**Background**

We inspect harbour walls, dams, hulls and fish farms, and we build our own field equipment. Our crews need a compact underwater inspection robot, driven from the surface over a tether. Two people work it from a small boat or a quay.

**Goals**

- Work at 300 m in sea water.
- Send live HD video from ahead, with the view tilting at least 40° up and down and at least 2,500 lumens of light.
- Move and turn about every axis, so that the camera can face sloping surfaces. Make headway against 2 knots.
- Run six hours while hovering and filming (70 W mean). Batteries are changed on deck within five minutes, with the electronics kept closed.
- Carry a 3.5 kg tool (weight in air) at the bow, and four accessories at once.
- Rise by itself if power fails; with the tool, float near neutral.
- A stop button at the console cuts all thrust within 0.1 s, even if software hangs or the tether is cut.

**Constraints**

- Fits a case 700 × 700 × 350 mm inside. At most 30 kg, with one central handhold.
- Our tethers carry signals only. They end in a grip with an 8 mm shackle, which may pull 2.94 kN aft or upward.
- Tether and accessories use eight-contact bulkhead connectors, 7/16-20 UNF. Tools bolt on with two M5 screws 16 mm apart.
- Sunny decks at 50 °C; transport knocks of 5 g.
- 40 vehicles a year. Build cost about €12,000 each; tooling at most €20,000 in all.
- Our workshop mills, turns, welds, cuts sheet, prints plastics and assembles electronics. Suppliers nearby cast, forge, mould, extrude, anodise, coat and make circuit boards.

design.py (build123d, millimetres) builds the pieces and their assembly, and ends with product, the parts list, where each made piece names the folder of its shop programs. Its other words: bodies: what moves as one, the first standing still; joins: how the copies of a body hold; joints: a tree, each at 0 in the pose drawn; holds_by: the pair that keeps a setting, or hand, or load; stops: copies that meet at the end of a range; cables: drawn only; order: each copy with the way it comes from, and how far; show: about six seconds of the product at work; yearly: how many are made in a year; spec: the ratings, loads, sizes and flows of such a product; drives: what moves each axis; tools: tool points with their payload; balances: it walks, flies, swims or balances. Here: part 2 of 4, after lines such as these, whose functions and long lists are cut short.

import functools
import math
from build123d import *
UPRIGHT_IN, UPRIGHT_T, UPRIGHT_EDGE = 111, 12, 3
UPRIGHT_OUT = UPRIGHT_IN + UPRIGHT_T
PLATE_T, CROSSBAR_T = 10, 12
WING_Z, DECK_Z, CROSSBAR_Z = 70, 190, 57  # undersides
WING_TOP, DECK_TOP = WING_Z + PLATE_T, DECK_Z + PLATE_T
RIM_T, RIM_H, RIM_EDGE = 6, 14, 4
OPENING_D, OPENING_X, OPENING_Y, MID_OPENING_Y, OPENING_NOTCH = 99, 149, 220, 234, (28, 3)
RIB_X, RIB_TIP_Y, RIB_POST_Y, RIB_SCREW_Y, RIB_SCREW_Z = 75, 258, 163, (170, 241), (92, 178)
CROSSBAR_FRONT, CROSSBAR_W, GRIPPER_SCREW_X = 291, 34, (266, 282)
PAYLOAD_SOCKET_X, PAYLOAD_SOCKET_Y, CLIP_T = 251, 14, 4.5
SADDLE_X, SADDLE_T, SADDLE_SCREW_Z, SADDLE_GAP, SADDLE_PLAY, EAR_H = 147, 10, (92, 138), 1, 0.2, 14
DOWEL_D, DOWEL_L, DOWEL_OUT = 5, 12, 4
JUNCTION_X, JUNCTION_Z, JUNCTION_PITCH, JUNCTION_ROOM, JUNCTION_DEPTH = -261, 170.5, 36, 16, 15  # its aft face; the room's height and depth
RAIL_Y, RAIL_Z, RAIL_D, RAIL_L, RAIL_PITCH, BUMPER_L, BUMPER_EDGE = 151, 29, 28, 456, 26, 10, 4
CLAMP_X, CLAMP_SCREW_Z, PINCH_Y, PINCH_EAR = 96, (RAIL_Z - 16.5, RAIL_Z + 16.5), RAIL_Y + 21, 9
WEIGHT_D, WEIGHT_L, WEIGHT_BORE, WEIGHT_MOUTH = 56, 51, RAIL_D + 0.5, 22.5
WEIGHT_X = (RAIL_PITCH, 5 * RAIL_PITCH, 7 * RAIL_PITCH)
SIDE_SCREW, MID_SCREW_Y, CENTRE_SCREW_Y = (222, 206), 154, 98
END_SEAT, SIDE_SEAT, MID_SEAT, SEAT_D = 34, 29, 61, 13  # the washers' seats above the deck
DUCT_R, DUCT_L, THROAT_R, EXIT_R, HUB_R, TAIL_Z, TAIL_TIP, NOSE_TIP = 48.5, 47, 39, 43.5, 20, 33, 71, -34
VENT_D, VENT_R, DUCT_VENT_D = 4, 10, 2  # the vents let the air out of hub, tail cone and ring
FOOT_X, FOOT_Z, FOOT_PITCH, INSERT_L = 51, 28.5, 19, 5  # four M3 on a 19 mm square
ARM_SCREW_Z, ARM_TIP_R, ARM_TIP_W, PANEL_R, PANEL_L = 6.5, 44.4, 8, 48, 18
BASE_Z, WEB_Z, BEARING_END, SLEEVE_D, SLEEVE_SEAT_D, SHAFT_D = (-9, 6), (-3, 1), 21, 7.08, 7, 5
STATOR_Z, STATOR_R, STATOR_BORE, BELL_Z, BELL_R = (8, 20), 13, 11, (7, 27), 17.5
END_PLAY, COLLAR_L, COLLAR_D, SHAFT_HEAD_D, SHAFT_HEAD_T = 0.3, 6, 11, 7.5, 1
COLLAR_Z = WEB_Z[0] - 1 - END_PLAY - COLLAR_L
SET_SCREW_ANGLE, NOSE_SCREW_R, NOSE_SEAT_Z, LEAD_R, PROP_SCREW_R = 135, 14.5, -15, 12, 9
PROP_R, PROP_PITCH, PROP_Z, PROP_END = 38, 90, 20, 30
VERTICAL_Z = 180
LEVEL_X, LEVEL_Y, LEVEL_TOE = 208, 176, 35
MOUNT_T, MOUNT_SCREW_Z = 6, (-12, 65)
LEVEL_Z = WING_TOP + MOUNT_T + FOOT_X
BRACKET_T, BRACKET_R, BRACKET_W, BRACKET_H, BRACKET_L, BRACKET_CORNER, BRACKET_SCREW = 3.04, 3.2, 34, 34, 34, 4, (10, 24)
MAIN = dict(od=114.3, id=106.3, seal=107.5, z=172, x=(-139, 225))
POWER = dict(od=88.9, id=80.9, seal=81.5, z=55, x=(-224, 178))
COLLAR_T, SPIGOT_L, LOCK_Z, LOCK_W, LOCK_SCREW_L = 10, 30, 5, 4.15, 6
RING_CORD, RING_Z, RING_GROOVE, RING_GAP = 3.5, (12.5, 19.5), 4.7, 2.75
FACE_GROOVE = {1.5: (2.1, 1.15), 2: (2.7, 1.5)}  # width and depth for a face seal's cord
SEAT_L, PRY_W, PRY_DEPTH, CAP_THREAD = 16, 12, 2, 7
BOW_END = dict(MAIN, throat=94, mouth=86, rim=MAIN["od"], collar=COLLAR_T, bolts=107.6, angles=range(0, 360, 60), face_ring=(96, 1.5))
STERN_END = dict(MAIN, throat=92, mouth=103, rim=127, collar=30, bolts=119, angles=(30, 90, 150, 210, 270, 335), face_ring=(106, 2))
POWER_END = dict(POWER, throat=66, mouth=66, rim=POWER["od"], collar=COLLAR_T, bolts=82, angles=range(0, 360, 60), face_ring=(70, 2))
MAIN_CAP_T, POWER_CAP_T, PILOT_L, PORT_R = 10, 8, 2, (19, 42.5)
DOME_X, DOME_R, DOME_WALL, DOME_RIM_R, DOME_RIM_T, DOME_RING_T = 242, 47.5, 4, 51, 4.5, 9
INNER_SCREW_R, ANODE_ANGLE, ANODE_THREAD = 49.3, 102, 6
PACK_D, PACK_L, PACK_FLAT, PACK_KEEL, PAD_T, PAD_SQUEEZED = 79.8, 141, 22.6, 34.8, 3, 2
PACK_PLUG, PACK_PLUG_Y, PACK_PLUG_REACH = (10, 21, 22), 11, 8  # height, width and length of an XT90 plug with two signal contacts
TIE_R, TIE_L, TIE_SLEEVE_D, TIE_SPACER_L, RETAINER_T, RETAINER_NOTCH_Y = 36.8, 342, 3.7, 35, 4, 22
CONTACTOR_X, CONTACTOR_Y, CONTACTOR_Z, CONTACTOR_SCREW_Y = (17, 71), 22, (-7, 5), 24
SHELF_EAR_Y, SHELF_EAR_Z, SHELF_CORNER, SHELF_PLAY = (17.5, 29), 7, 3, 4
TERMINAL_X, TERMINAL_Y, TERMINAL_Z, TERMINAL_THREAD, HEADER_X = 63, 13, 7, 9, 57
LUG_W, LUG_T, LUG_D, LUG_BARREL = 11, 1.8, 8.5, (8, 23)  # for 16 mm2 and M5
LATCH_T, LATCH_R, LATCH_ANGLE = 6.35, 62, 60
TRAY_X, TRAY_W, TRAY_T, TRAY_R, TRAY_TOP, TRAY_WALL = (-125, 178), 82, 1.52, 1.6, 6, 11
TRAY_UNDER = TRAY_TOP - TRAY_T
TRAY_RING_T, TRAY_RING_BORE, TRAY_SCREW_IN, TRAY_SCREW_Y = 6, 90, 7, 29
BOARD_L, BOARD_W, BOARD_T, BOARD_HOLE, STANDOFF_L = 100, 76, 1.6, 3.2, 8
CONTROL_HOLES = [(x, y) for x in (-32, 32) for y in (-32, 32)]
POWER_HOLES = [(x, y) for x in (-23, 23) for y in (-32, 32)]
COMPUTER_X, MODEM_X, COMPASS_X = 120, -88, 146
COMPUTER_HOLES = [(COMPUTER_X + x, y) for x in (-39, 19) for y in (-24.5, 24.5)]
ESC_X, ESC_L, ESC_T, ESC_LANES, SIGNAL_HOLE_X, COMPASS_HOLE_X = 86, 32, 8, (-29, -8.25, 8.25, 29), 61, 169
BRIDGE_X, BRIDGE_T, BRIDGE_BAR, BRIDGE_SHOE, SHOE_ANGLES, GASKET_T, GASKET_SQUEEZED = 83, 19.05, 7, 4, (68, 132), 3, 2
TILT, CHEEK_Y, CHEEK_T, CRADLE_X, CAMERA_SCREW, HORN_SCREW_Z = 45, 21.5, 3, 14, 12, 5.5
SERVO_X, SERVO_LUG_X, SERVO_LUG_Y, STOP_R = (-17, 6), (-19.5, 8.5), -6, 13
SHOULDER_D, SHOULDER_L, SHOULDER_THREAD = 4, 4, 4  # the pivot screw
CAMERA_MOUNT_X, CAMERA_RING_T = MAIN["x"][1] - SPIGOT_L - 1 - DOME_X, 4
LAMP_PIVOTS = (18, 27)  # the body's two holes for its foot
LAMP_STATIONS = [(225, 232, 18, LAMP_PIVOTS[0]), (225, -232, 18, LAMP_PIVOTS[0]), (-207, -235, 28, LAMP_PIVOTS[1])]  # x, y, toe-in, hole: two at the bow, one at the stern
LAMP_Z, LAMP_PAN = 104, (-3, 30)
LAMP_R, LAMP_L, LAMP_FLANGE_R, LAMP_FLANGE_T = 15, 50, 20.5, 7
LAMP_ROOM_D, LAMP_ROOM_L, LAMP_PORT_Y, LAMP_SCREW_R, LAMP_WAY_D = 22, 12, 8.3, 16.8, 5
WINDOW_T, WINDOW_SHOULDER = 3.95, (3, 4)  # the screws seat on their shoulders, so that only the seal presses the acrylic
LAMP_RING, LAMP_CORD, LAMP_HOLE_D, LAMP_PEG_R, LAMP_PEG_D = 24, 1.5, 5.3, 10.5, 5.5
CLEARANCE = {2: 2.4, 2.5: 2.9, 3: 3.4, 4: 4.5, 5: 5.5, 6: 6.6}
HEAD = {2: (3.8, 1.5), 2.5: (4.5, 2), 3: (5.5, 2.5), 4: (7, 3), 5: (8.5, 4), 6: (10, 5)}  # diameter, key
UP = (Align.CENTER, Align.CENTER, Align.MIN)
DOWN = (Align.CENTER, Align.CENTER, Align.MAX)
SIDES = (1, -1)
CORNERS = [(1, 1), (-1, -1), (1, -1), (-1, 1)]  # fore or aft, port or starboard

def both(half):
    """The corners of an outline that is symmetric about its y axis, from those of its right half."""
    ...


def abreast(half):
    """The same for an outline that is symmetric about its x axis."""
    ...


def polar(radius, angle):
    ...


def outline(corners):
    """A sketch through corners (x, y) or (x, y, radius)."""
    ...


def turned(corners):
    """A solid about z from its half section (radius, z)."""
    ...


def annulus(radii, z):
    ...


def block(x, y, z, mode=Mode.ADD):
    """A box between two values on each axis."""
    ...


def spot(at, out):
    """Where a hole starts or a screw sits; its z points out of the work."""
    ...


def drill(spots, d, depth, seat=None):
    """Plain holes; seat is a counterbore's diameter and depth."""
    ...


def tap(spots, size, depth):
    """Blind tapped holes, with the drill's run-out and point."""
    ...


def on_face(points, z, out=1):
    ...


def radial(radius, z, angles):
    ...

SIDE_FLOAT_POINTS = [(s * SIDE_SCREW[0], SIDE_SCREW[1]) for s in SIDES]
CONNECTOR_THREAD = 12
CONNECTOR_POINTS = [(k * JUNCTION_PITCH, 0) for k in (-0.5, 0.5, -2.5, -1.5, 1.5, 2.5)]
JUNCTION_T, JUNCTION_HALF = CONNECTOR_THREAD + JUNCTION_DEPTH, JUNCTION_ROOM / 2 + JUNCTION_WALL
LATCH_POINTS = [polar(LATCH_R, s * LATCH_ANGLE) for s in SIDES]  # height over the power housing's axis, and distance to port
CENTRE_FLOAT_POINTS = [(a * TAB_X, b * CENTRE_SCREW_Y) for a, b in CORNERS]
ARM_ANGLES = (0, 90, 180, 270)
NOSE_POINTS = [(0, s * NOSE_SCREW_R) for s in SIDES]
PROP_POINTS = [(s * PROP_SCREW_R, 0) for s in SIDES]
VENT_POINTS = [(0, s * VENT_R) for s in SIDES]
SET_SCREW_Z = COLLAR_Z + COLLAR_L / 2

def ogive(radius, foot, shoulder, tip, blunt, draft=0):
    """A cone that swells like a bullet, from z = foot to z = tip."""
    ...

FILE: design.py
def make_stator_base():  # bearing tube and lead hole
    lip = BASE_Z[0] + 2
    with BuildPart() as arm:  # streamlined, and swept back toward the duct
        for radius, z, chord in ((HUB_R - 2, -0.7, 11.5), (THROAT_R, ARM_SCREW_Z, 8)):
            with BuildSketch(Plane.YZ.offset(radius)):
                with Locations((0, z)):
                    SlotOverall(chord, 4, rotation=90)
        loft()
    with BuildPart() as part:
        add(turned([(0, BASE_Z[0]), (HUB_R - 1.5, BASE_Z[0]), (HUB_R - 1.5, lip), (HUB_R, lip), (HUB_R, BASE_Z[1]), (0, BASE_Z[1])]))
        with PolarLocations(0, len(ARM_ANGLES)):
            add(arm.part)
            block((THROAT_R - 1.5, ARM_TIP_R), (-ARM_TIP_W / 2, ARM_TIP_W / 2), (ARM_SCREW_Z - 4.5, ARM_SCREW_Z + 4.5))
        with BuildSketch(Plane.XY.offset(BASE_Z[0])):
            Circle(HUB_R - 3.5)
            with Locations(*NOSE_POINTS):
                Circle(3.5, mode=Mode.SUBTRACT)
        extrude(amount=WEB_Z[0] - BASE_Z[0], mode=Mode.SUBTRACT)
        drill(on_face([(0, 0)], BASE_Z[1]), 2 * HUB_R - 5, BASE_Z[1] - WEB_Z[1])
        tube = STATOR_BORE / 2 - 0.12
        add(turned([(0, WEB_Z[1]), (7, WEB_Z[1]), (7, STATOR_Z[0]), (tube, STATOR_Z[0]), (tube, BEARING_END - 0.5), (tube - 0.5, BEARING_END), (0, BEARING_END)]))
        drill(on_face([(0, 0)], BEARING_END), SLEEVE_SEAT_D, BEARING_END - BASE_Z[0])
        drill(on_face([(LEAD_R, 0)], WEB_Z[1]), 7, 6)
        drill(on_face([(-LEAD_R, 0)], WEB_Z[1]), VENT_D, 6)
        drill(on_face(NOSE_POINTS, BASE_Z[0], -1), 2.3, 8.5)
        drill(radial(ARM_TIP_R, ARM_SCREW_Z, ARM_ANGLES), 2, 7)
        with Locations(Rot(0, 0, SET_SCREW_ANGLE)):  # a notch for the collar's key
            block((HUB_R - 5, HUB_R + 1), (-2.2, 2.2), (BASE_Z[0], SET_SCREW_Z + 2.2), Mode.SUBTRACT)
    return part.part


def make_nose_cone():
    lip = BASE_Z[0] + 1.8
    with BuildPart() as part:
        add(ogive(HUB_R, lip, BASE_Z[0] - 3, NOSE_TIP, 4))
        drill(on_face([(0, 0)], lip), 2 * HUB_R - 2.6, 1.8)
        with BuildPart(mode=Mode.SUBTRACT):
            add(ogive(HUB_R - 2.5, lip, BASE_Z[0] - 3, NOSE_TIP + 3, 3))
            with Locations(*[(x, y, 0) for x, y in NOSE_POINTS]):
                Cylinder(5.4, 40, align=DOWN, mode=Mode.SUBTRACT)
        drill(on_face(NOSE_POINTS, NOSE_TIP, -1), 3.3, 26, (6.2, NOSE_SEAT_Z - NOSE_TIP))
        drill(on_face([(LEAD_R, 0)], NOSE_TIP, -1), 7, 23)
    return part.part


@functools.cache
def make_right_propeller():
    with BuildPart() as blade:  # a symmetric foil, as it works both ways
        for radius, chord, thickness in ((15, 20, 3.6), (23, 27, 3.2), (31, 30, 2.6), (PROP_R + 1, 20, 2)):
            with BuildSketch(Plane.YZ.offset(radius)):
                with BuildLine():
                    for start in (90, 270):  # leading and trailing half
                        EllipticalCenterArc((0, PROP_Z), chord / 2, thickness / 2, start, arc_size=180, rotation=math.degrees(math.atan2(PROP_PITCH, 2 * math.pi * radius)))
                make_face()
        loft()
        Cylinder(PROP_R, PROP_END, align=UP, mode=Mode.INTERSECT)
    with BuildPart() as part:
        add(turned([(0, BELL_Z[0] + 1), (HUB_R, BELL_Z[0] + 1), (HUB_R, PROP_END, 1), (0, PROP_END)]))
        with PolarLocations(0, 3):
            add(blade.part)
        add(turned([(0, 0), (BELL_R + 0.7, 0), (BELL_R + 0.7, BELL_Z[0] + 1), (BELL_R + 0.2, BELL_Z[0] + 2), (BELL_R + 0.2, BELL_Z[1]), (0, BELL_Z[1])]), mode=Mode.SUBTRACT)
        drill(on_face(PROP_POINTS, PROP_END), CLEARANCE[3], 4)
        drill(on_face(VENT_POINTS, PROP_END), VENT_D, 4)
        drill(on_face([(0, 0)], BELL_Z[1], -1), SHAFT_HEAD_D + 0.6, SHAFT_HEAD_T + 0.3)
    return part.part


def make_left_propeller():
    with BuildPart() as part:
        add(make_right_propeller())
        mirror(about=Plane.XZ, mode=Mode.REPLACE)
    return part.part


def make_stator():  # nine wound teeth, potted
    low, high = STATOR_Z
    with BuildPart() as part:
        add(turned([(STATOR_BORE / 2, low), (7.4, low), (7.4, high), (STATOR_BORE / 2, high)]))
        with PolarLocations(0, 9):
            block((7.2, 11.8), (-2.3, 2.3), (low - 1.5, high + 1.5))
            block((11.8, STATOR_R), (-3.4, 3.4), STATOR_Z)
        Cylinder(STATOR_R, 2 * high, align=UP, mode=Mode.INTERSECT)
    return part.part


BELL_HUB_Z, BELL_PLATE_Z = BEARING_END + 1, BELL_Z[1] - 4


def make_rotor():  # twelve magnets in a steel ring on an aluminium base
    low, high = BELL_Z
    with BuildPart() as part:
        add(turned([(SHAFT_D / 2 + 0.3, high), (SHAFT_D / 2, high - 0.3), (SHAFT_D / 2, BELL_HUB_Z), (5, BELL_HUB_Z), (5, BELL_PLATE_Z), (BELL_R - 2, BELL_PLATE_Z), (BELL_R - 2, low), (BELL_R, low), (BELL_R, high - 0.5), (BELL_R - 0.5, high)]))
        with PolarLocations(0, 12):
            block((STATOR_R + 0.5, BELL_R - 1.5), (-2.8, 2.8), STATOR_Z)
        drill(on_face(PROP_POINTS, high), 3, 4.5)
        drill(on_face(VENT_POINTS, high), VENT_D, 4.5)
    return part.part


SHAFT_END, SHAFT_RUN_D, SHAFT_SEAT_D = COLLAR_Z - 1, SHAFT_D - 0.15, SHAFT_D - 0.05  # the journal leaves the pressed sleeves room to swell
SHAFT_TAPER_Z = (BELL_HUB_Z + 0.3, BELL_HUB_Z + 0.8)  # from the journal up to the rotor's bonded seat


def make_propeller_shaft():  # its head lies between rotor and propeller; it carries no torque
    run, bond, head, seat, (low, high) = SHAFT_RUN_D / 2, SHAFT_SEAT_D / 2, SHAFT_HEAD_D / 2, BELL_Z[1], SHAFT_TAPER_Z
    with BuildPart() as part:
        add(turned([(0, SHAFT_END), (run - 0.4, SHAFT_END), (run, SHAFT_END + 0.4), (run, low), (bond, high), (bond, seat), (head, seat), (head, seat + SHAFT_HEAD_T), (0, seat + SHAFT_HEAD_T)]))
    return part.part


COLLAR_SPOT = spot((COLLAR_D / 2, 0, COLLAR_L / 2), (1, 0, 0))


def make_shaft_collar():
    r, outer = SHAFT_D / 2, COLLAR_D / 2
    with BuildPart() as part:
        add(turned([(r, 0), (outer - 0.3, 0), (outer, 0.3), (outer, COLLAR_L - 0.3), (outer - 0.3, COLLAR_L), (r, COLLAR_L)]))
        drill([COLLAR_SPOT], 3, outer - 1)
    return part.part


def make_sleeve_bearing():  # sold oversize for a reamed seat; rotor and collar keep its flange down
    with BuildPart() as part:
        add(turned([(SHAFT_D / 2, 1), (5.5, 1), (5.5, 0), (SLEEVE_D / 2, 0), (SLEEVE_D / 2, -5), (SHAFT_D / 2, -5)]))
    return part.part


# Pressure housings

LOCK_ANGLES, PRY_ANGLES = (45, 150, 210, 315), (45, 225)
INNER_POINTS, INNER_THREAD = [polar(INNER_SCREW_R, s * a) for s in SIDES for a in (50, 140)], 5.5  # the tray goes on one way only
TIE_POINTS = [polar(TIE_R, a) for a in (48, -48, 180)]


def length(tube):
    return tube["x"][1] - tube["x"][0]


def bolt_points(end):
    return [polar(end["bolts"] / 2, a) for a in end["angles"]]


def lock_spots(tube):
    return [p for z in (LOCK_Z, length(tube) - LOCK_Z) for p in radial(tube["od"] / 2, z, LOCK_ANGLES)]


def ring_bore(tube):
    return tube["seal"] - 2 * RING_GAP


def tube_mouth(tube):
    """One end's inside, as radius and depth: a relief past the lock screws, a 20 degree lead-in and the seal bore."""
    r = tube["seal"] / 2
    return [(r + 1.05, 0), (r + 0.75, 0.3), (r + 0.75, 7.5), (r, 9.6), (r, SPIGOT_L + 1), (tube["id"] / 2, SPIGOT_L + 3)]


def housing_tube(tube):
    end = [(tube["od"] / 2, 0.5), (tube["od"] / 2 - 0.5, 0), *tube_mouth(tube)]
    with BuildPart() as part:
        add(turned(end + [(r, length(tube) - z) for r, z in reversed(end)]))
        drill(lock_spots(tube), 4, LOCK_SCREW_L)
    return part.part


def make_main_tube():
    return housing_tube(MAIN)


def make_power_tube():
    return housing_tube(POWER)


def flange_grooves(tube):
    """Middle, width and bottom radius of the lock groove and the two O-ring grooves."""
    return [(-LOCK_Z, LOCK_W, tube["od"] / 2 - LOCK_SCREW_L)] + [(-z, RING_GROOVE, ring_bore(tube) / 2) for z in RING_Z]


def face_groove(end):
    """Radii and depth."""
    bore, cord = end["face_ring"]
    width, depth = FACE_GROOVE[cord]
    return (bore / 2 - 0.1, bore / 2 - 0.1 + width), depth


def flange_outside(end):
    spigot, tube, rim, top = end["seal"] / 2 - 0.1, end["od"] / 2, end["rim"] / 2, end["collar"]
    step = [(tube, SEAT_L), (rim - 0.5, SEAT_L), (rim, SEAT_L + 0.5)] if rim > tube else []
    return [(spigot - 0.7, -SPIGOT_L), (spigot, -SPIGOT_L + 2), (spigot, 0), (tube - 0.5, 0), (tube, 0.5), *step, (rim, top - 0.5), (rim - 0.5, top)]


def flange_inside(end):
    """From the spigot's tip to the face."""
    throat, mouth, top = end["throat"] / 2, end["mouth"] / 2, end["collar"]
    step = [(throat, -2 - throat + mouth), (mouth, -2)] if mouth < throat else [(throat, SEAT_L), (mouth, SEAT_L)] if mouth > throat else []
    return [(throat + 0.4, -SPIGOT_L), (throat, -SPIGOT_L + 0.4), *step, (mouth, top - 0.3), (mouth + 0.3, top)]


def pry_notches(end):
    """Two notches in the collar, where a blade levers against the tube's end."""
    with BuildSketch() as sketch:
        with PolarLocations(end["seal"] / 2 + 3.7, len(PRY_ANGLES), PRY_ANGLES[0]):
            SlotOverall(PRY_W, 7, rotation=90)
    return sketch.sketch


def housing_flange(end, inner_screws=()):
    """z = 0 lies on the tube's end; x points up. The cap's screws are blind, so that no water reaches their threads from behind."""
    (radii, depth), top = face_groove(end), end["collar"]
    with BuildPart() as part:
        add(turned(flange_outside(end) + flange_inside(end)[::-1]))
        for z, width, bottom in flange_grooves(end):
            add(annulus((bottom, end["od"] / 2), (z - width / 2, z + width / 2)), mode=Mode.SUBTRACT)
        add(annulus(radii, (top - depth, top)), mode=Mode.SUBTRACT)
        extrude(pry_notches(end), PRY_DEPTH, mode=Mode.SUBTRACT)
        tap(on_face(bolt_points(end), top), 3, CAP_THREAD)
        if inner_screws:
            tap(on_face(inner_screws, -SPIGOT_L, -1), 3, INNER_THREAD)
    return part.part


def make_bow_flange():  # the dome's whole wall stands on metal, with the seal outside it
    return housing_flange(BOW_END)


KEY_SPOT = radial(MAIN["od"] / 2, MAIN["x"][0] + SADDLE_X, [180])[0]
ANODE_SPOT = radial(STERN_END["rim"] / 2, (SEAT_L + STERN_END["collar"]) / 2, [ANODE_ANGLE])[0]


def make_stern_flange():  # it stays in the stern saddle, on the dowel, with tray, camera and cables; the tube slides off forward
    with BuildPart() as part:
        add(housing_flange(STERN_END, INNER_POINTS))
        drill([KEY_SPOT], DOWEL_D + 0.1, DOWEL_OUT + 1)
        tap([ANODE_SPOT], 6, ANODE_THREAD + 0.5)
    return part.part


def make_power_flange():  # spigot and grooves
    return housing_flange(POWER_END, TIE_POINTS)


def cap_section(end, thickness):
    pilot, outer = end["mouth"] / 2 - 0.1, end["rim"] / 2
    return [(0, -PILOT_L), (pilot - 0.5, -PILOT_L), (pilot, 0.5 - PILOT_L), (pilot, 0), (outer - 0.5, 0), (outer, 0.5), (outer, thickness - 0.5), (outer - 0.5, thickness), (0, thickness)]


# Places in the rear caps, as height and distance to port. The main cap has two rings of plain holes, with room for a slotted socket on each nut.
INNER_PORTS, OUTER_PORTS = [[polar(radius, 360 * k / count) for k in range(count)] for radius, count in zip(PORT_R, (5, 11))]
SIGNAL_PORT, FEED_PORT, *SUPPLY_PORTS, PAYLOAD_PORT = INNER_PORTS
THRUSTER_PORTS = [OUTER_PORTS[s * k] for s in SIDES for k in (1, 4, 2, 3)]
DEPTH_PORT, LAMP_PORT, VENT_PORT = OUTER_PORTS[0], OUTER_PORTS[5], OUTER_PORTS[-5]
PENETRATOR_PORTS = [*THRUSTER_PORTS, *INNER_PORTS, LAMP_PORT]
MAIN_PORTS, PORT_HOLE = [*PENETRATOR_PORTS, VENT_PORT, DEPTH_PORT], 10.2
OUTLET_PORT, OUTLET_THREAD, OUTLET_HOLE, SWITCH_PORT, RELIEF_PORT = (13, 0), 24, 24.3, (-17, -18), (-17, 18)
CONTACTOR_POINTS, CONTACTOR_THREAD = [(0, s * CONTACTOR_SCREW_Y) for s in SIDES], 6


def housing_cap(end, thickness):
    """z = 0 lies on the flange; x points up."""
    with BuildPart() as part:
        add(turned(cap_section(end, thickness)))
        drill(on_face(bolt_points(end), thickness), CLEARANCE[3], thickness + 1)
    return part.part


def make_main_cap():
    with BuildPart() as part:
        add(housing_cap(STERN_END, MAIN_CAP_T))
        drill(on_face(MAIN_PORTS, MAIN_CAP_T), PORT_HOLE, MAIN_CAP_T + PILOT_L + 1)
    return part.part


def make_power_front_cap():
    return housing_cap(POWER_END, POWER_CAP_T)


def make_power_rear_cap():
    with BuildPart() as part:
        add(housing_cap(POWER_END, POWER_CAP_T))
        drill(on_face([SWITCH_PORT, RELIEF_PORT], POWER_CAP_T), 10, POWER_CAP_T + PILOT_L + 1)
        drill(on_face([OUTLET_PORT], POWER_CAP_T), OUTLET_HOLE, POWER_CAP_T + PILOT_L + 1)
        tap(on_face(CONTACTOR_POINTS, -PILOT_L, -1), 3, CONTACTOR_THREAD)
    return part.part


LATCH_SCREW_POINTS, PLAIN_SCREW_POINTS = [[p for p in bolt_points(POWER_END) if s * p[0] > 0] for s in SIDES]
POST_L, POST_THREAD = -SADDLE_X - SADDLE_T / 2 - POWER["x"][0] + COLLAR_T + POWER_CAP_T, 10


def make_latch_plate():  # on the power housing's rear cap: one ear for the thumb screw, one for the anode
    with BuildPart() as part:
        extrude(outline(abreast([(47, 64, 16), (24, 69, 10), (12, 35, 4), (35.5, 20, 24)])), LATCH_T)
        drill(on_face(LATCH_SCREW_POINTS, LATCH_T), CLEARANCE[3], LATCH_T + 1)
        for point, d in zip(LATCH_POINTS, (CLEARANCE[6], 6)):
            drill(on_face([point], LATCH_T), d, LATCH_T + 1)
    return part.part


def make_dome():
    centre, inner = DOME_X - MAIN["x"][1] - COLLAR_T, DOME_R - DOME_WALL
    with BuildPart() as part:
        with BuildSketch(Plane.XZ):
            with BuildLine():
                Polyline((inner, centre), (inner, 0), (DOME_RIM_R, 0), (DOME_RIM_R, DOME_RIM_T), (DOME_R, DOME_RIM_T), (DOME_R, centre))
                for r in (inner, DOME_R):
                    CenterArc((0, centre), r, 0, 90)
                Line((0, centre + inner), (0, centre + DOME_R))
            make_face()
        revolve(axis=Axis.Z)
    return part.part


def dome_ring_section():
    """It stops 0.3 short of the flange, so that the screws squeeze the dome's rim."""
    outer, bore, seat = MAIN["od"] / 2, DOME_R + 0.4, DOME_RIM_R + 0.15
    return [(seat, 0.3), (outer - 0.5, 0.3), (outer, 0.8), (outer, DOME_RING_T - 0.5), (outer - 0.5, DOME_RING_T), (bore + 0.5, DOME_RING_T), (bore, DOME_RING_T - 0.5), (bore, DOME_RIM_T), (seat, DOME_RIM_T)]


def make_dome_ring():
    with BuildPart() as part:
        add(turned(dome_ring_section()))
        drill(on_face(bolt_points(BOW_END), DOME_RING_T), CLEARANCE[3], DOME_RING_T)
    return part.part


def fitting(thread, reach, flats, hexagon, nose, bore=0):
    with BuildPart() as part:
        Cylinder(thread / 2, reach, align=DOWN)
        with BuildSketch():
            RegularPolygon(flats / 2, 6, major_radius=False, rotation=30)
        extrude(amount=hexagon)
        add(turned([(0, hexagon), *nose, (0, nose[-1][1])]))
        if bore:
            Cylinder(bore / 2, 100, mode=Mode.SUBTRACT)
    return part.part


PORT_REACH, PORT_FLATS, PORT_NUT_T, PENETRATOR_H, VENT_H, VALVE_REACH = 19, 14, 5, 15, 58, 12
GLAND_H, CONNECTOR_H, KNOB_Z, OUTLET_REACH, OUTLET_FLATS, OUTLET_NOSE, PLUG_AXIS, PLUG_BOOT = 12, 42, 9, 17, 30, (28, 8, 24), 42, 28
FEED_NOSE, FEED_SLEEVE, FEED_AXIS, FEED_BOOT = (12.7, 7, 19), 9, 32, 15  # its locking sleeve has a 1/2-20 UNF thread


def make_penetrator():  # pushed through the cap and held by its nut, so that the cable never turns
    return fitting(10, PORT_REACH, PORT_FLATS, 6, [(6.5, 6), (6.5, PENETRATOR_H)], 7.1)


def hexagon_nut(size, flats, height):
    with BuildPart() as part:
        with BuildSketch():
            RegularPolygon(flats / 2, 6, major_radius=False, rotation=30)
        extrude(amount=height)
        Hole(size / 2)
    return part.part


def make_vent_plug():  # its knob stands above the cables' bends
    return fitting(10, PORT_REACH, PORT_FLATS, 6, [(5, 6), (5, VENT_H - 14), (7, VENT_H - 14), (7, VENT_H)])


def make_depth_sensor():
    return fitting(10, PORT_REACH, PORT_FLATS, 8, [(6, 8), (6, 11), (3, 12)])


def make_relief_valve():
    return fitting(10, VALVE_REACH, PORT_FLATS, 6, [(5, 6), (5, 9), (7, 9), (7, 16)])


def make_main_switch():
    with BuildPart() as part:
        add(fitting(10, VALVE_REACH, PORT_FLATS, 6, [(5, 6), (5, KNOB_Z)]))
        drill(on_face([(0, 0)], KNOB_Z), 6.1, 6.1)
    return part.part


def make_switch_knob():
    with BuildPart() as part:
        add(turned([(0, KNOB_Z - 6), (3, KNOB_Z - 6), (3, KNOB_Z), (8, KNOB_Z), (8, KNOB_Z + 13, 1), (0, KNOB_Z + 13)]))
        for s in SIDES:
            block((-9, 9), (s * 3, s * 9), (KNOB_Z + 4, KNOB_Z + 14), Mode.SUBTRACT)
    return part.part


def make_connector():
    """A bulkhead connector with its mating plug or dummy plug."""
    return fitting(11.11, CONNECTOR_THREAD, 15, 7, [(7, 7), (7, 12), (8.5, 12), (8.5, 30), (6, 33), (5, CONNECTOR_H)])


def plug_insert(nose, play):
    """A plug's nose with its key, which lets it in one way only."""
    d, _, top = nose
    r = round(0.35 * d)
    with BuildPart() as part:
        with BuildSketch(Plane.XY.offset(top)):
            Circle(r + play)
            Rectangle(1.2 * r + play, 0.3 * r + 2 * play, align=(Align.MIN, Align.CENTER))
        extrude(amount=-top / 2 - play)
    return part.part


def make_feed_socket():
    d, low, top = FEED_NOSE
    with BuildPart() as part:
        add(fitting(11.11, CONNECTOR_THREAD, 15, low, [(d / 2, low), (d / 2, top)]))
        add(plug_insert(FEED_NOSE, 0.1), mode=Mode.SUBTRACT)
    return part.part


def make_feed_plug():  # moulded on the hull's lead, with its boot downward
    d, _, top = FEED_NOSE
    with BuildPart() as part:
        add(turned([(0, top), (d / 2, top), (d / 2, top - FEED_SLEEVE), (8.5, top - FEED_SLEEVE), (8.5, top + 5, 1), (6.5, top + 5), (6.5, FEED_AXIS + 8.5, 2.5), (0, FEED_AXIS + 8.5)]))
        add(plug_insert(FEED_NOSE, 0))
        with Locations(spot((0, 0, FEED_AXIS), (1, 0, 0))):
            Cylinder(5.5, FEED_BOOT, align=UP)
    return part.part


def make_power_socket():  # its leads are moulded in, and pass the cap's hole and the nut with their lugs
    d, low, top = OUTLET_NOSE
    with BuildPart() as part:
        add(fitting(OUTLET_THREAD, OUTLET_REACH, OUTLET_FLATS, low, [(d / 2, low), (d / 2, top)]))
        add(plug_insert(OUTLET_NOSE, 0.1), mode=Mode.SUBTRACT)
    return part.part


def make_power_plug():  # a locking sleeve, and a head whose boot points up
    d, low, top = OUTLET_NOSE
    with BuildPart() as part:
        add(turned([(0, top), (d / 2, top), (d / 2, low + 4), (17, low + 4), (17, top + 6, 2), (13, top + 6), (13, PLUG_AXIS + 13, 5), (0, PLUG_AXIS + 13)]))
        add(plug_insert(OUTLET_NOSE, 0))
        with Locations(spot((0, 0, PLUG_AXIS), (1, 0, 0))):
            Cylinder(11.5, PLUG_BOOT, align=UP)
    return part.part


def make_latch_post():
    with BuildPart() as part:
        add(fitting(6, SADDLE_T, 10, POST_L - 1, [(4.5, POST_L - 1), (4.5, POST_L)]))
        tap(on_face([(0, 0)], POST_L), 6, POST_THREAD + 2)
    return part.part


def make_thumb_screw():
    return screw(6, 16, [(3, 0), (6, 0), (6, 10), (11.5, 10), (12, 10.5), (12, 14.5), (11.5, 15)])


def make_anode():
    return fitting(6, ANODE_THREAD, 12, 5, [(6, 5), (6, 27, 1)])


def make_payload_socket():
    """The spare lead's capped plug, on a clip under the bow crossbar; z = 0 lies on the crossbar."""
    with BuildPart() as part:
        block((PAYLOAD_SOCKET_X, GRIPPER_SCREW_X[1] + 6), (-7, 7), (-CLIP_T, 0))
        with Locations((PAYLOAD_SOCKET_X, 0, -6)):
            Cylinder(6, 2 * PAYLOAD_SOCKET_Y, rotation=(90, 0, 0))
        drill(on_face([(x, 0) for x in GRIPPER_SCREW_X], 0), CLEARANCE[5], CLIP_T + 1)
    return part.part


def pack_plan(inset=0):
    """The tie rods pass its two flats, and keep it from turning."""
    with BuildSketch() as sketch:
        Circle(PACK_D / 2 - inset)
        with Locations(((PACK_FLAT - PACK_KEEL) / 2, 0)):
            Rectangle(PACK_FLAT + PACK_KEEL - 2 * inset, PACK_D, mode=Mode.INTERSECT)
    return sketch.sketch


PACK_SOCKET = Pos(PACK_FLAT + PACK_PLUG[0] / 2 + 0.3, PACK_PLUG_Y, 0)


def pack_plug_plan(inset=0):
    """Two bevelled corners let it in one way only."""
    x, y = PACK_PLUG[0] / 2 - inset, PACK_PLUG[1] / 2 - inset
    return outline(both([(x, -y), (x, y - 2.5), (x - 2.5, y)]))


def make_battery_pack():  # its socket faces aft on its upper flat, and leaves a lane for the other pack's leads
    height, width, _ = PACK_PLUG
    with BuildPart() as part:
        extrude(pack_plan(), PACK_L / 2, both=True)
        fillet(part.edges().filter_by(Axis.Z, reverse=True), 1)
        block((PACK_FLAT, PACK_FLAT + height + 0.3), (PACK_PLUG_Y - width / 2, PACK_PLUG_Y + width / 2), (0, 30))
        extrude(PACK_SOCKET * pack_plug_plan(1), PACK_PLUG_REACH + 0.5, mode=Mode.SUBTRACT)
    return part.part


def make_pack_plug():
    with BuildPart() as part:
        extrude(pack_plug_plan(), -PACK_PLUG[2])
        extrude(pack_plug_plan(0.98), PACK_PLUG_REACH)
    return part.part


def make_battery_pad():
    with BuildPart() as part:
        with BuildSketch():
            add(pack_plan(1))
            with Locations((-6, 0)):
                Circle(16, mode=Mode.SUBTRACT)
        extrude(amount=PAD_T / 2, both=True)
    return part.part


def make_pack_retainer():  # one at each end of the packs centres them in their tube; the leads pass its notch
    with BuildPart() as part:
        r = POWER["id"] / 2 - 0.35
        add(turned([(14, 0), (r, 0), (r, RETAINER_T - 0.8), (r - 0.8, RETAINER_T), (14, RETAINER_T)]))
        extrude(outline(abreast([(PACK_FLAT, RETAINER_NOTCH_Y, 2.5), (r + 1, RETAINER_NOTCH_Y)])), RETAINER_T, mode=Mode.SUBTRACT)
        drill(on_face(TIE_POINTS, RETAINER_T), CLEARANCE[3], RETAINER_T + 1)
    return part.part


SHELF_UNDER, SHELF_THREAD = CONTACTOR_Z[0] - BRACKET_T, 6.5
SHELF_POINTS = [(x, s * (CONTACTOR_Y - 5.5)) for x in (CONTACTOR_X[0] + 6, CONTACTOR_X[1] - 18) for s in SIDES]
SHELF_EAR_SPOTS = [spot((BRACKET_T, y, z), (1, 0, 0)) for z, y in CONTACTOR_POINTS]
TERMINAL_SPOTS = on_face([(TERMINAL_X, s * TERMINAL_Y) for s in SIDES], TERMINAL_Z)


def shelf_plan(tip):
    """The shelf's outline, with its ears laid flat as far as tip. On its slots the contactor slides to meet the lugs."""
    inner, outer = SHELF_EAR_Y
    with BuildSketch() as sketch:
        add(outline(abreast([(9, inner, 2), (tip, inner, SHELF_CORNER), (tip, outer, SHELF_CORNER), (12, outer, SHELF_CORNER), (19, CONTACTOR_Y, SHELF_CORNER), (CONTACTOR_X[1], CONTACTOR_Y, SHELF_CORNER)])))
        with Locations(*SHELF_POINTS):
            SlotCenterToCenter(SHELF_PLAY, CLEARANCE[3], mode=Mode.SUBTRACT)
    return sketch.sketch


def make_contactor_shelf():  # it holds the contactor ahead of the socket's leads, and carries its heat to the cap
    t, r, top = BRACKET_T, BRACKET_R, CONTACTOR_Z[0]
    with BuildPart() as part:
        section = outline([(0, SHELF_EAR_Z), (t, SHELF_EAR_Z), (t, top, r), (CONTACTOR_X[1], top), (CONTACTOR_X[1], SHELF_UNDER), (0, SHELF_UNDER, r + t)])
        extrude(Plane.XZ * section, SHELF_EAR_Y[1] + 1, both=True)
        extrude(shelf_plan(-2 * SHELF_CORNER), -SHELF_UNDER + 1, both=True, mode=Mode.INTERSECT)
        fillet(part.edges().filter_by(Axis.X).group_by(Axis.Z)[-1], SHELF_CORNER)
        drill(SHELF_EAR_SPOTS, CLEARANCE[3], t + 1)
    return part.part

def make_contactor():  # its terminals face up, and the plugs of signal lead, switch and leak probe go in from aft
    (low, top), front = CONTACTOR_Z, CONTACTOR_X[1]
    with BuildPart() as part:
        block(CONTACTOR_X, (-CONTACTOR_Y, CONTACTOR_Y), CONTACTOR_Z)
        fillet(part.edges().filter_by(Axis.Z), 2)
        with Locations(*TERMINAL_SPOTS):
            Cylinder(LUG_W / 2, TERMINAL_Z - top, align=DOWN)
        block((HEADER_X, front - 2), (-6.5, 6.5), (top, top + 6))
        for s in SIDES:
            block((HEADER_X, front - 2), (s * CONTACTOR_Y, s * (CONTACTOR_Y + 6)), (-4, 4))
        drill(TERMINAL_SPOTS, 5, TERMINAL_THREAD)
        drill(on_face(SHELF_POINTS, low, -1), 3, SHELF_THREAD)
    return part.part


def make_main_lug():  # crimped on its core, which comes from -x
    with BuildPart() as part:
        with BuildSketch():
            Circle(LUG_W / 2)
            Rectangle(LUG_BARREL[0] + 2, LUG_W, align=(Align.MAX, Align.CENTER))
            Circle(5.3 / 2, mode=Mode.SUBTRACT)
        extrude(amount=LUG_T)
        with Locations(spot((-LUG_BARREL[0], 0, LUG_D / 2 + 0.2), (-1, 0, 0))):
            Cylinder(LUG_D / 2, LUG_BARREL[1] - LUG_BARREL[0], align=UP)
    return part.part


# Tray and electronics, in the robot's axes about the housing's axis

TRAY_POINTS = [(x, s * TRAY_SCREW_Y) for x in (TRAY_X[0] + TRAY_SCREW_IN, TRAY_X[1] - TRAY_SCREW_IN) for s in SIDES]
BRIDGE_POINTS = [(a * ESC_X, b * sum(ESC_LANES[2:]) / 2) for a in SIDES for b in SIDES]
STANDOFF_POINTS, STANDOFF_D = CONTROL_HOLES + COMPUTER_HOLES + POWER_HOLES + BRIDGE_POINTS, 4.2


def tray_cutouts():
    with BuildSketch() as sketch:
        with Locations(*TRAY_POINTS):
            Circle(CLEARANCE[3] / 2)
        with Locations(*STANDOFF_POINTS):
            Circle(STANDOFF_D / 2)
        with Locations(*[(s * SIGNAL_HOLE_X, y) for s in SIDES for y in ESC_LANES], (COMPASS_HOLE_X, 0)):  # cable ways
            SlotOverall(14, 8)
    return sketch.sketch


def make_tray():
    t, half, top = TRAY_T, TRAY_W / 2, TRAY_TOP + TRAY_WALL
    with BuildPart() as part:
        section = outline(both([(half, TRAY_UNDER, TRAY_R + t), (half, top), (half - t, top), (half - t, TRAY_TOP, TRAY_R)]))
        extrude(Plane.YZ.offset(TRAY_X[0]) * section, TRAY_X[1] - TRAY_X[0])
        extrude(tray_cutouts(), TRAY_TOP + 1, mode=Mode.SUBTRACT)
    return part.part


def inner_ring(x, thickness):
    """A ring across the housing from x on, with a lead-in for the tube that slides over it."""
    with BuildPart() as part:
        with BuildSketch(Plane.YZ.offset(x)):
            Circle(MAIN["id"] / 2 - 0.4)
        extrude(amount=thickness)
        chamfer(part.edges().sort_by(Axis.X)[-1], 1)
        drill([spot((x, 0, 0), (-1, 0, 0))], TRAY_RING_BORE, thickness + 1)
    return part.part


def tray_lugs(ring_x, screw_x):
    """Two lugs that reach aft from a ring to the tray's screws."""
    with BuildPart() as part:
        for s in SIDES:
            block((screw_x - 6, ring_x), (s * (TRAY_SCREW_Y - 4), s * (TRAY_SCREW_Y + 4)), (TRAY_UNDER - 8.5, TRAY_UNDER))
        drill(on_face([(screw_x, s * TRAY_SCREW_Y) for s in SIDES], TRAY_UNDER), 2.3, 9)
    return part.part


TRAY_RING_X = MAIN["x"][0] + SPIGOT_L


def make_tray_ring():  # it carries the tray on the stern flange
    with BuildPart() as part:
        add(inner_ring(TRAY_RING_X, TRAY_RING_T))
        block((TRAY_RING_X, TRAY_RING_X + TRAY_RING_T), (-48, 48), (TRAY_UNDER - 8.5, TRAY_UNDER))
        add(tray_lugs(TRAY_RING_X, TRAY_POINTS[0][0]))
        drill([spot((TRAY_RING_X, y, z), (-1, 0, 0)) for z, y in INNER_POINTS], CLEARANCE[3], TRAY_RING_T + 1)
    return part.part


SHOE_R, BRIDGE_UNDER = MAIN["id"] / 2 - GASKET_SQUEEZED, TRAY_UNDER - ESC_T - BRIDGE_BAR
BRIDGE_SPOTS = [spot((y, BRIDGE_UNDER, BRIDGE_T / 2 + x - BRIDGE_X), (0, -1, 0)) for x, y in BRIDGE_POINTS[:2]]


def shoe(radii, angles):
    """A piece of a ring on the port side; the angles count from the top."""
    with BuildSketch() as sketch:
        Circle(radii[1])
        Circle(radii[0], mode=Mode.SUBTRACT)
        add(outline([(0, 0), *[polar(2 * radii[1], 90 - a) for a in angles]]), mode=Mode.INTERSECT)
    return sketch.sketch


def make_heat_bridge():  # it clamps four speed controllers to the tray, and leads their heat to the tube; x runs across, y up
    with BuildPart() as part:
        with BuildSketch() as sketch:
            with Locations((0, BRIDGE_UNDER)):
                Rectangle(2 * SHOE_R - 4, BRIDGE_BAR, align=(Align.CENTER, Align.MIN))
            add(shoe((SHOE_R - BRIDGE_SHOE, SHOE_R), SHOE_ANGLES))
            mirror(about=Plane.YZ)
            fillet([v for v in sketch.vertices() if abs(v.Y - BRIDGE_UNDER - BRIDGE_BAR / 2) < BRIDGE_BAR and Vector(v).length < SHOE_R - 1], 4.2)
        extrude(amount=BRIDGE_T)
        drill(BRIDGE_SPOTS, CLEARANCE[3], BRIDGE_BAR + 1)
    return part.part


def make_heat_gasket():  # its graphite skin slides in the tube
    with BuildPart() as part:
        extrude(shoe((SHOE_R, SHOE_R + GASKET_T), (SHOE_ANGLES[0] + 1, SHOE_ANGLES[1] - 1)), BRIDGE_T / 2, both=True)
    return part.part


def bare_board(holes):
    with BuildPart() as part:
        with BuildSketch():
            Rectangle(BOARD_L, BOARD_W)
            with Locations(*holes):
                Circle(BOARD_HOLE / 2, mode=Mode.SUBTRACT)
        extrude(amount=BOARD_T)
    return part.part


def make_control_board():
    return bare_board(CONTROL_HOLES)


def make_power_board():
    return bare_board(POWER_HOLES)


def make_computer():  # 85 x 56 card with holes at 58 x 49
    with BuildPart() as part:
        with BuildSketch():
            RectangleRounded(85, 56, 3)
        extrude(amount=BOARD_T)
        block((-22, -2), (-10, 10), (BOARD_T, 9))
        block((-42, -35), (-17, 8), (BOARD_T, 12))
        for y in (-18, 0, 18):
            block((25, 42.5), (y - 7.5, y + 7.5), (BOARD_T, 15))
        drill(on_face([(x - COMPUTER_X, y) for x, y in COMPUTER_HOLES], BOARD_T), 3.2, 3)
    return part.part


def module(size, *sockets):
    """A bought module that stands on z = 0, with its sockets."""
    with BuildPart() as part:
        Box(*size, align=UP)
        fillet(part.edges().filter_by(Axis.Z), 1.5)
        for socket in sockets:
            block(*socket)
    return part.part


def make_speed_controller():  # motor plug at +x
    return module((ESC_L, 16, ESC_T), ((ESC_L / 2 - 9, ESC_L / 2), (-7, 7), (ESC_T, ESC_T + 6)))


def make_modem():
    return module((40, 50, 10), ((4, 20), (-8, 8), (10, 22)), ((-20, -12), (-8, 8), (10, 17)))


def make_compass():
    return module((26, 22, 8))


def make_leak_probe():
    return module((6, 12, 4))


# Camera tilt

PIVOT_SPOT = spot((0, CHEEK_Y - 0.5, 0), (0, 1, 0))


def make_camera_mount():  # its ring steadies the tray's bow end in the tube
    back = CAMERA_MOUNT_X - CAMERA_RING_T
    with BuildPart() as part:
        add(inner_ring(back, CAMERA_RING_T))
        block((back, CAMERA_MOUNT_X), (-46, 46), (-11, 11))
        add(tray_lugs(back, TRAY_POINTS[-1][0] - DOME_X))
        for y, thickness, radius in ((SERVO_LUG_Y, 5, 11.5), (CHEEK_Y - 6.5, 6, 9)):
            with BuildSketch(Plane.XZ.offset(-y)):
                Circle(radius)
                Rectangle(-CAMERA_MOUNT_X, 2 * radius, align=(Align.MAX, Align.CENTER))
            extrude(amount=-thickness)
        block((CAMERA_MOUNT_X, -26), (SERVO_LUG_Y + 1, CHEEK_Y - 2), (-2, 2))
        block((SERVO_X[0] - 0.3, SERVO_X[1] + 0.3), (SERVO_LUG_Y - 1, 0), (-6.3, 6.3), Mode.SUBTRACT)
        drill([spot((x, SERVO_LUG_Y, 0), (0, -1, 0)) for x in SERVO_LUG_X], 1.7, 6)
        drill([PIVOT_SPOT], 4, INSERT_L + 1.5)
        with Locations(spot((-STOP_R, CHEEK_Y - 0.5, 0), (0, 1, 0))):  # the hard stop, 5 degrees past each end of the tilt
            Cylinder(1.5, CHEEK_T + 0.5, align=UP)
    return part.part


CAMERA_SPOTS = [spot((CRADLE_X, a * CAMERA_SCREW, b * CAMERA_SCREW), (-1, 0, 0)) for a, b in CORNERS]
HORN_SPOTS = [spot((0, -CHEEK_Y - CHEEK_T, s * HORN_SCREW_Z), (0, -1, 0)) for s in SIDES]


def make_camera_cradle():
    outer, stop = CHEEK_Y + CHEEK_T, TILT + 12
    with BuildPart() as part:
        with BuildSketch(Plane.XZ):
            Circle(17)
            Rectangle(CRADLE_X + CHEEK_T, 34, align=(Align.MIN, Align.CENTER))
            with BuildSketch(mode=Mode.SUBTRACT):
                Polygon((0, 0), polar(40, 180 - stop), polar(40, 180 + stop), align=None)
                Circle(10, mode=Mode.SUBTRACT)
        extrude(amount=outer, both=True)
        block((-20, CRADLE_X), (-CHEEK_Y, CHEEK_Y), (-20, 20), Mode.SUBTRACT)
        drill(CAMERA_SPOTS + HORN_SPOTS, CLEARANCE[2], CHEEK_T + 0.5)
        drill([spot((0, outer, 0), (0, 1, 0))], SHOULDER_D + 0.3, CHEEK_T + 0.5)
    return part.part


def make_camera():
    back = CRADLE_X + CHEEK_T
    with BuildPart() as part:
        block((back, back + 9), (-16, 16), (-16, 16))
        fillet(part.edges().filter_by(Axis.X), 3)
        with Locations(spot((back + 9, 0, 0), (1, 0, 0))):
            add(turned([(0, 0), (9, 0), (9, 5), (7, 5), (7, 9), (8.5, 9), (8.5, 13), (6.5, 13), (0, 12)]))
        drill([p * Pos(0, 0, -CHEEK_T) for p in CAMERA_SPOTS], 2, 5)
    return part.part


def make_servo_case():
    with BuildPart() as part:
        block(SERVO_X, (-13, 11), (-6, 6))
        block((SERVO_LUG_X[0] - 2, SERVO_LUG_X[1] + 2), (SERVO_LUG_Y - 2, SERVO_LUG_Y), (-5, 5))
        with Locations(spot((0, -13, 0), (0, -1, 0))):
            Cylinder(5.5, 4, align=UP)
        drill([spot((x, SERVO_LUG_Y - 2, 0), (0, -1, 0)) for x in SERVO_LUG_X], 2.3, 2.5)
        drill([spot((0, -17, 0), (0, -1, 0))], 4.9, 5)
    return part.part


def make_servo_output():
    with BuildPart() as part:
        with Locations(spot((0, -CHEEK_Y, 0), (0, 1, 0))):
            Cylinder(2.4, CHEEK_Y - 12.1, align=UP)
        with BuildSketch(Plane.XZ.offset(CHEEK_Y)):
            SlotCenterToCenter(2 * HORN_SCREW_Z, 7, rotation=90)
        extrude(amount=-3.5)
        drill([p * Pos(0, 0, -CHEEK_T) for p in HORN_SPOTS], 2, 4)
    return part.part


# Lamps

LAMP_SCREW_POINTS = [polar(LAMP_SCREW_R, a) for a in (60, 180, 300)]
LAMP_PORT_POINTS, LAMP_PORT_THREAD = [(0, s * LAMP_PORT_Y) for s in SIDES], 10
LAMP_FOOT_SPOTS, LAMP_FOOT_THREAD = [spot((LAMP_R, 0, z), (1, 0, 0)) for z in LAMP_PIVOTS], 11
LAMP_GROOVE, LAMP_GROOVE_DEPTH = (LAMP_RING / 2, LAMP_RING / 2 + 2.1), 1.15
LAMP_OUTSIDE = [(LAMP_R + 1, 0), (LAMP_R + 1.5, 0.5), (LAMP_R + 1.5, 8), (LAMP_R, 11.5), (LAMP_R, LAMP_L - LAMP_FLANGE_T), (LAMP_FLANGE_R, LAMP_L - LAMP_FLANGE_T), (LAMP_FLANGE_R, LAMP_L)]


def make_lamp_body():
    with BuildPart() as part:
        add(turned([(0, 0), *LAMP_OUTSIDE, (0, LAMP_L)]))
        drill(on_face([(0, 0)], LAMP_L), LAMP_ROOM_D, LAMP_ROOM_L)
        add(annulus(LAMP_GROOVE, (LAMP_L - LAMP_GROOVE_DEPTH, LAMP_L)), mode=Mode.SUBTRACT)
        drill(on_face(LAMP_SCREW_POINTS, LAMP_L), 2, LAMP_FLANGE_T)
        tap(on_face(LAMP_PORT_POINTS, 0, -1), 8, LAMP_PORT_THREAD)
        drill(on_face(LAMP_PORT_POINTS, 0, -1), LAMP_WAY_D, LAMP_L - LAMP_ROOM_L + 1)
        tap(LAMP_FOOT_SPOTS, 5, LAMP_FOOT_THREAD)
    return part.part


LENS_R, LENS_H = 14, 5


def make_lamp_window():
    with BuildPart() as part:
        with BuildSketch(Plane.XZ):
            with BuildLine():
                Polyline((0, WINDOW_T + LENS_H), (0, 0), (LAMP_FLANGE_R, 0), (LAMP_FLANGE_R, WINDOW_T), (LENS_R, WINDOW_T))
                TangentArc((0, WINDOW_T + LENS_H), (LENS_R, WINDOW_T), tangent=(1, 0))
            make_face()
        revolve(axis=Axis.Z)
        drill(on_face(LAMP_SCREW_POINTS, WINDOW_T), CLEARANCE[3], WINDOW_T + 1)
    return part.part


def make_led_module():
    r = LAMP_ROOM_D / 2 - 0.2
    with BuildPart() as part:
        add(turned([(0, 0), (r, 0), (r, LAMP_ROOM_L - 0.5), (r - 0.8, LAMP_ROOM_L - 0.5), (4, 5), (3, 5), (0, 6.5)]))
    return part.part


def make_lamp_foot():
    """z = 0 lies on the wing; x runs along the beam."""
    height = LAMP_Z - WING_TOP
    with BuildPart() as part:
        with BuildSketch():
            RectangleRounded(28, 20, 5)
        extrude(amount=height - LAMP_R + 3)
        with Locations((0, 0, height)):
            Cylinder(LAMP_R, 60, rotation=(0, 90, 0), mode=Mode.SUBTRACT)
            with Locations((-LAMP_PIVOTS[0], 0, 0)):
                Cylinder(LAMP_R + 2, 24, rotation=(0, 90, 0), mode=Mode.SUBTRACT)
        with Locations((LAMP_PEG_R, 0, 0)):
            Cylinder(LAMP_PEG_D / 2, 4, align=DOWN)
        Hole(LAMP_HOLE_D / 2)
    return part.part


def make_lamp_gland():  # screwed in bare; its nut then squeezes a seal round the cable
    return fitting(8, 8, 11, 8, [(5.2, 8), (5.2, GLAND_H)], 5)


def make_lamp_plug():
    return fitting(8, 8, 11, 8, [(5.4, 8), (5.4, GLAND_H)])


# Standard parts

def screw(size, length, head, key=0):
    """A shank below z = 0 under a head's half section, with its hexagon socket."""
    with BuildPart() as part:
        add(turned([(0, -length), (0.4 * size, -length), (size / 2, 0.1 * size - length), *head, (0, head[-1][1])]))
        if key:
            with BuildSketch(Plane.XY.offset(head[-1][1])):
                RegularPolygon(key / 2, 6, major_radius=False)
            extrude(amount=-0.45 * size, mode=Mode.SUBTRACT)
    return part.part


@functools.cache
def cap_screw(size, length):
    d, key = HEAD[size]
    return screw(size, length, [(size / 2, 0), (d / 2, 0), (d / 2, 0.9 * size), (d / 2 - 0.08 * size, size)], key)


@functools.cache
def flush_screw(size, length):
    return screw(size, length, [(size / 2, -0.62 * size), (1.12 * size, 0)], 0.6 * size)


@functools.cache
def button_screw(size, length):
    return screw(size, length, [(size / 2, 0), (0.95 * size, 0), (0.95 * size, 0.1 * size), (0.75 * size, 0.36 * size), (0.4 * size, 0.55 * size)], 0.6 * size)


@functools.cache
def tapping_screw(size, length):
    with BuildPart() as part:
        add(turned([(0, -length), (0.1 * size, -length), (size / 2, 0.8 * size - length), (size / 2, 0), (0.95 * size, 0), (0.95 * size, 0.45 * size), (0.62 * size, 0.83 * size), (0, 0.83 * size)]))
    return part.part


def make_pivot_screw():
    r = SHOULDER_D / 2
    return screw(3, SHOULDER_THREAD, [(1.5, 0), (r, 0), (r, SHOULDER_L), (3, SHOULDER_L), (3, SHOULDER_L + 3)], 2)


def make_window_screw():
    d, shoulder = WINDOW_SHOULDER
    return screw(2, 4, [(1, 0), (d / 2, 0), (d / 2, shoulder), (2.5, shoulder), (2.5, shoulder + 2)], 1.5)


def rod(size, length):
    return turned([(0, -length), (size / 2, -length), (size / 2, 0), (0, 0)])


def dowel(d, length):
    return turned([(0, 0), (d / 2 - 0.5, 0), (d / 2, 0.5), (d / 2, length - 0.5), (d / 2 - 0.5, length), (0, length)])


def set_screw(size, length):
    return screw(size, length, [(size / 2, 0)], size / 2)


def lock_nut(size, flats, height):
    with BuildPart() as part:
        with BuildSketch():
            RegularPolygon(flats / 2, 6, major_radius=False)
        extrude(amount=0.7 * height)
        Cylinder(0.46 * flats, height, align=UP)
        Hole(size / 2)
    return part.part


def washer(bore, outside, thickness):
    return annulus((bore / 2, outside / 2), (0, thickness))


def o_ring(bore, cord):
    with BuildPart() as part:
        Torus((bore + cord) / 2, cord / 2)
    return part.part


# Places

TURNS = [Rot(0, 0, 0), Rot(0, 0, 180)]  # port and starboard, or bow and stern
UPRIGHTS = [Pos(0, y, 0) * Rot(90, 0, 0) for y in (UPRIGHT_OUT, -UPRIGHT_IN)]
DECKS = [turn * Pos(0, 0, DECK_Z) for turn in TURNS]
WINGS = [turn * Pos(0, 0, WING_TOP) * Rot(0, 180, 0) for turn in TURNS]
RIMS = [turn * Pos(0, 0, z + (PLATE_T - RIM_H) / 2) for z in (WING_Z, DECK_Z) for turn in TURNS]


def across(x, thickness=UPRIGHT_T):
    """The place of a plate that stands across the robot at x."""
    return Location(Plane.YZ.offset(x - thickness / 2))


RIBS = [turn * across(s * RIB_X) for turn in TURNS for s in SIDES]
CLAMPS = [turn * across(s * CLAMP_X) for turn in TURNS for s in SIDES]
SADDLES = [across(s * SADDLE_X, SADDLE_T) for s in SIDES]
RAILS = [turn * Pos(0, RAIL_Y, RAIL_Z) for turn in TURNS]
WEIGHTS = [Location(Plane((x, s * (RAIL_Y - (WEIGHT_BORE - RAIL_D) / 2), RAIL_Z), x_dir=(1, 0, 0), z_dir=(0, -s, 0))) for s in SIDES for x in WEIGHT_X]
TETHER_BAR = Pos(0, 0, DECK_TOP)
JUNCTION = Pos(JUNCTION_X, 0, JUNCTION_Z) * across(0, 0)
JUNCTION_LID = JUNCTION * Pos(0, 0, JUNCTION_T)
TETHER_CONNECTOR, FEED, *ACCESSORY_CONNECTORS = [Location(Plane((JUNCTION_X, y, JUNCTION_Z), x_dir=(0, 0, -1), z_dir=(-1, 0, 0))) for y, _ in CONNECTOR_POINTS]

# Thrusters 1 to 4 turn right-handed, 5 to 8 left-handed; neighbours differ, so that their torques cancel.
STATIONS = [(kind, *corner) for pair in (CORNERS[:2], CORNERS[2:]) for kind in ("vertical", "level") for corner in pair]


def thruster_place(kind, end, side):
    if kind == "vertical":
        return Location(Plane((end * OPENING_X, side * OPENING_Y, VERTICAL_Z), x_dir=(0, -side, 0), z_dir=(0, 0, 1)))
    x, y = polar(1, -LEVEL_TOE)
    return Location(Plane((end * LEVEL_X, side * LEVEL_Y, LEVEL_Z), x_dir=(0, 0, -1), z_dir=(end * x, side * y, 0)))


THRUSTERS = [thruster_place(*station) for station in STATIONS]
VERTICAL = [k for k, station in enumerate(STATIONS) if station[0] == "vertical"]
LEVEL = [k for k, station in enumerate(STATIONS) if station[0] == "level"]
BRACKETS = [THRUSTERS[k] * Pos(FOOT_X, 0, DECK_Z - VERTICAL_Z) * Rot(0, 0, 90) for k in VERTICAL]
MOUNTS = [THRUSTERS[k] * Location(Plane((FOOT_X + MOUNT_T, 0, 0), x_dir=(0, 0, 1), z_dir=(-1, 0, 0))) for k in LEVEL]


def tube_end(tube, end):
    """The front (1) or rear (-1) end of a housing's tube: z points outward, x up."""
    return Location(Plane((tube["x"][end > 0], 0, tube["z"]), x_dir=(0, 0, 1), z_dir=(end, 0, 0)))


MAIN_ENDS, POWER_ENDS = [[tube_end(tube, end) for end in SIDES] for tube in (MAIN, POWER)]
FLANGES = list(zip(MAIN_ENDS + POWER_ENDS, (BOW_END, STERN_END, POWER_END, POWER_END)))
DOME_FACE, MAIN_CAP, POWER_FRONT, POWER_REAR = [place * Pos(0, 0, end["collar"]) for place, end in FLANGES]
MAIN_TUBE, POWER_TUBE = MAIN_ENDS[0] * Pos(0, 0, -length(MAIN)), POWER_ENDS[0] * Pos(0, 0, -length(POWER))
LATCH = POWER_REAR * Pos(0, 0, POWER_CAP_T)
SWITCH, OUTLET = LATCH * Pos(*SWITCH_PORT), LATCH * Pos(*OUTLET_PORT)
BRACKET_SEATS = on_face([(s * BRACKET_SCREW[0], -BRACKET_SCREW[1]) for s in SIDES], -BRACKET_T, -1)
AXIS, PIVOT = Pos(0, 0, MAIN["z"]), Pos(DOME_X, 0, MAIN["z"])
BRIDGES = [AXIS * turn * across(BRIDGE_X, BRIDGE_T) for turn in TURNS]
GASKETS = [AXIS * turn * across(end * side * BRIDGE_X, 0) for end in SIDES for turn, side in zip(TURNS, SIDES)]
PROBE_Z, POWER_PROBE_Z = -(TRAY_RING_BORE + MAIN["id"]) / 4 + 0.3, -28
ESCS = [AXIS * Pos(end * ESC_X, y, TRAY_UNDER) * turn * Rot(180, 0, 0) for end, turn in zip(SIDES, TURNS) for y in ESC_LANES]
PACK_PITCH = PACK_L + PAD_SQUEEZED
PACK_X = POWER["x"][0] + SPIGOT_L + TIE_SPACER_L + RETAINER_T + PAD_SQUEEZED / 2 + PACK_PITCH
PADS = [Location(Plane((PACK_X + k * PACK_PITCH, 0, POWER["z"]), x_dir=(0, 0, 1), z_dir=(1, 0, 0))) for k in (-1, 0, 1)]
PACKS = [PADS[1] * Pos(0, 0, s * PACK_PITCH / 2) for s in SIDES]
RETAINERS = [PADS[2] * Pos(0, 0, PAD_SQUEEZED / 2), PADS[0] * Pos(0, 0, -PAD_SQUEEZED / 2 - RETAINER_T)]
BAY = Pos(POWER["x"][0] - COLLAR_T + PILOT_L, 0, POWER["z"])
LAMP_CORNERS = [(1 if x > 0 else -1, 1 if y > 0 else -1) for x, y, *_ in LAMP_STATIONS]
LAMP_FEET = [Location(Plane((x, y, WING_TOP), x_dir=(end * along, side * inward, 0), z_dir=(0, 0, 1)))
             for (x, y, toe, _), (end, side) in zip(LAMP_STATIONS, LAMP_CORNERS) for along, inward in [polar(1, -toe)]]
LAMPS = [foot * Location(Plane((-pivot, 0, LAMP_Z - WING_TOP), x_dir=(0, 0, -1), z_dir=(1, 0, 0))) for foot, (*_, pivot) in zip(LAMP_FEET, LAMP_STATIONS)]
LAMP_PORTS = [lamp * p for lamp in LAMPS for p in on_face(LAMP_PORT_POINTS, 0, -1)]
SIDE_SEATS = [turn * p for turn in TURNS for p in on_face(SIDE_FLOAT_POINTS, DECK_TOP + SIDE_SEAT)]
FLOAT_SEATS = on_face(CENTRE_FLOAT_POINTS, DECK_TOP + END_SEAT)
MID_SEATS = on_face([(0, s * MID_SCREW_Y) for s in SIDES], DECK_TOP + MID_SEAT)
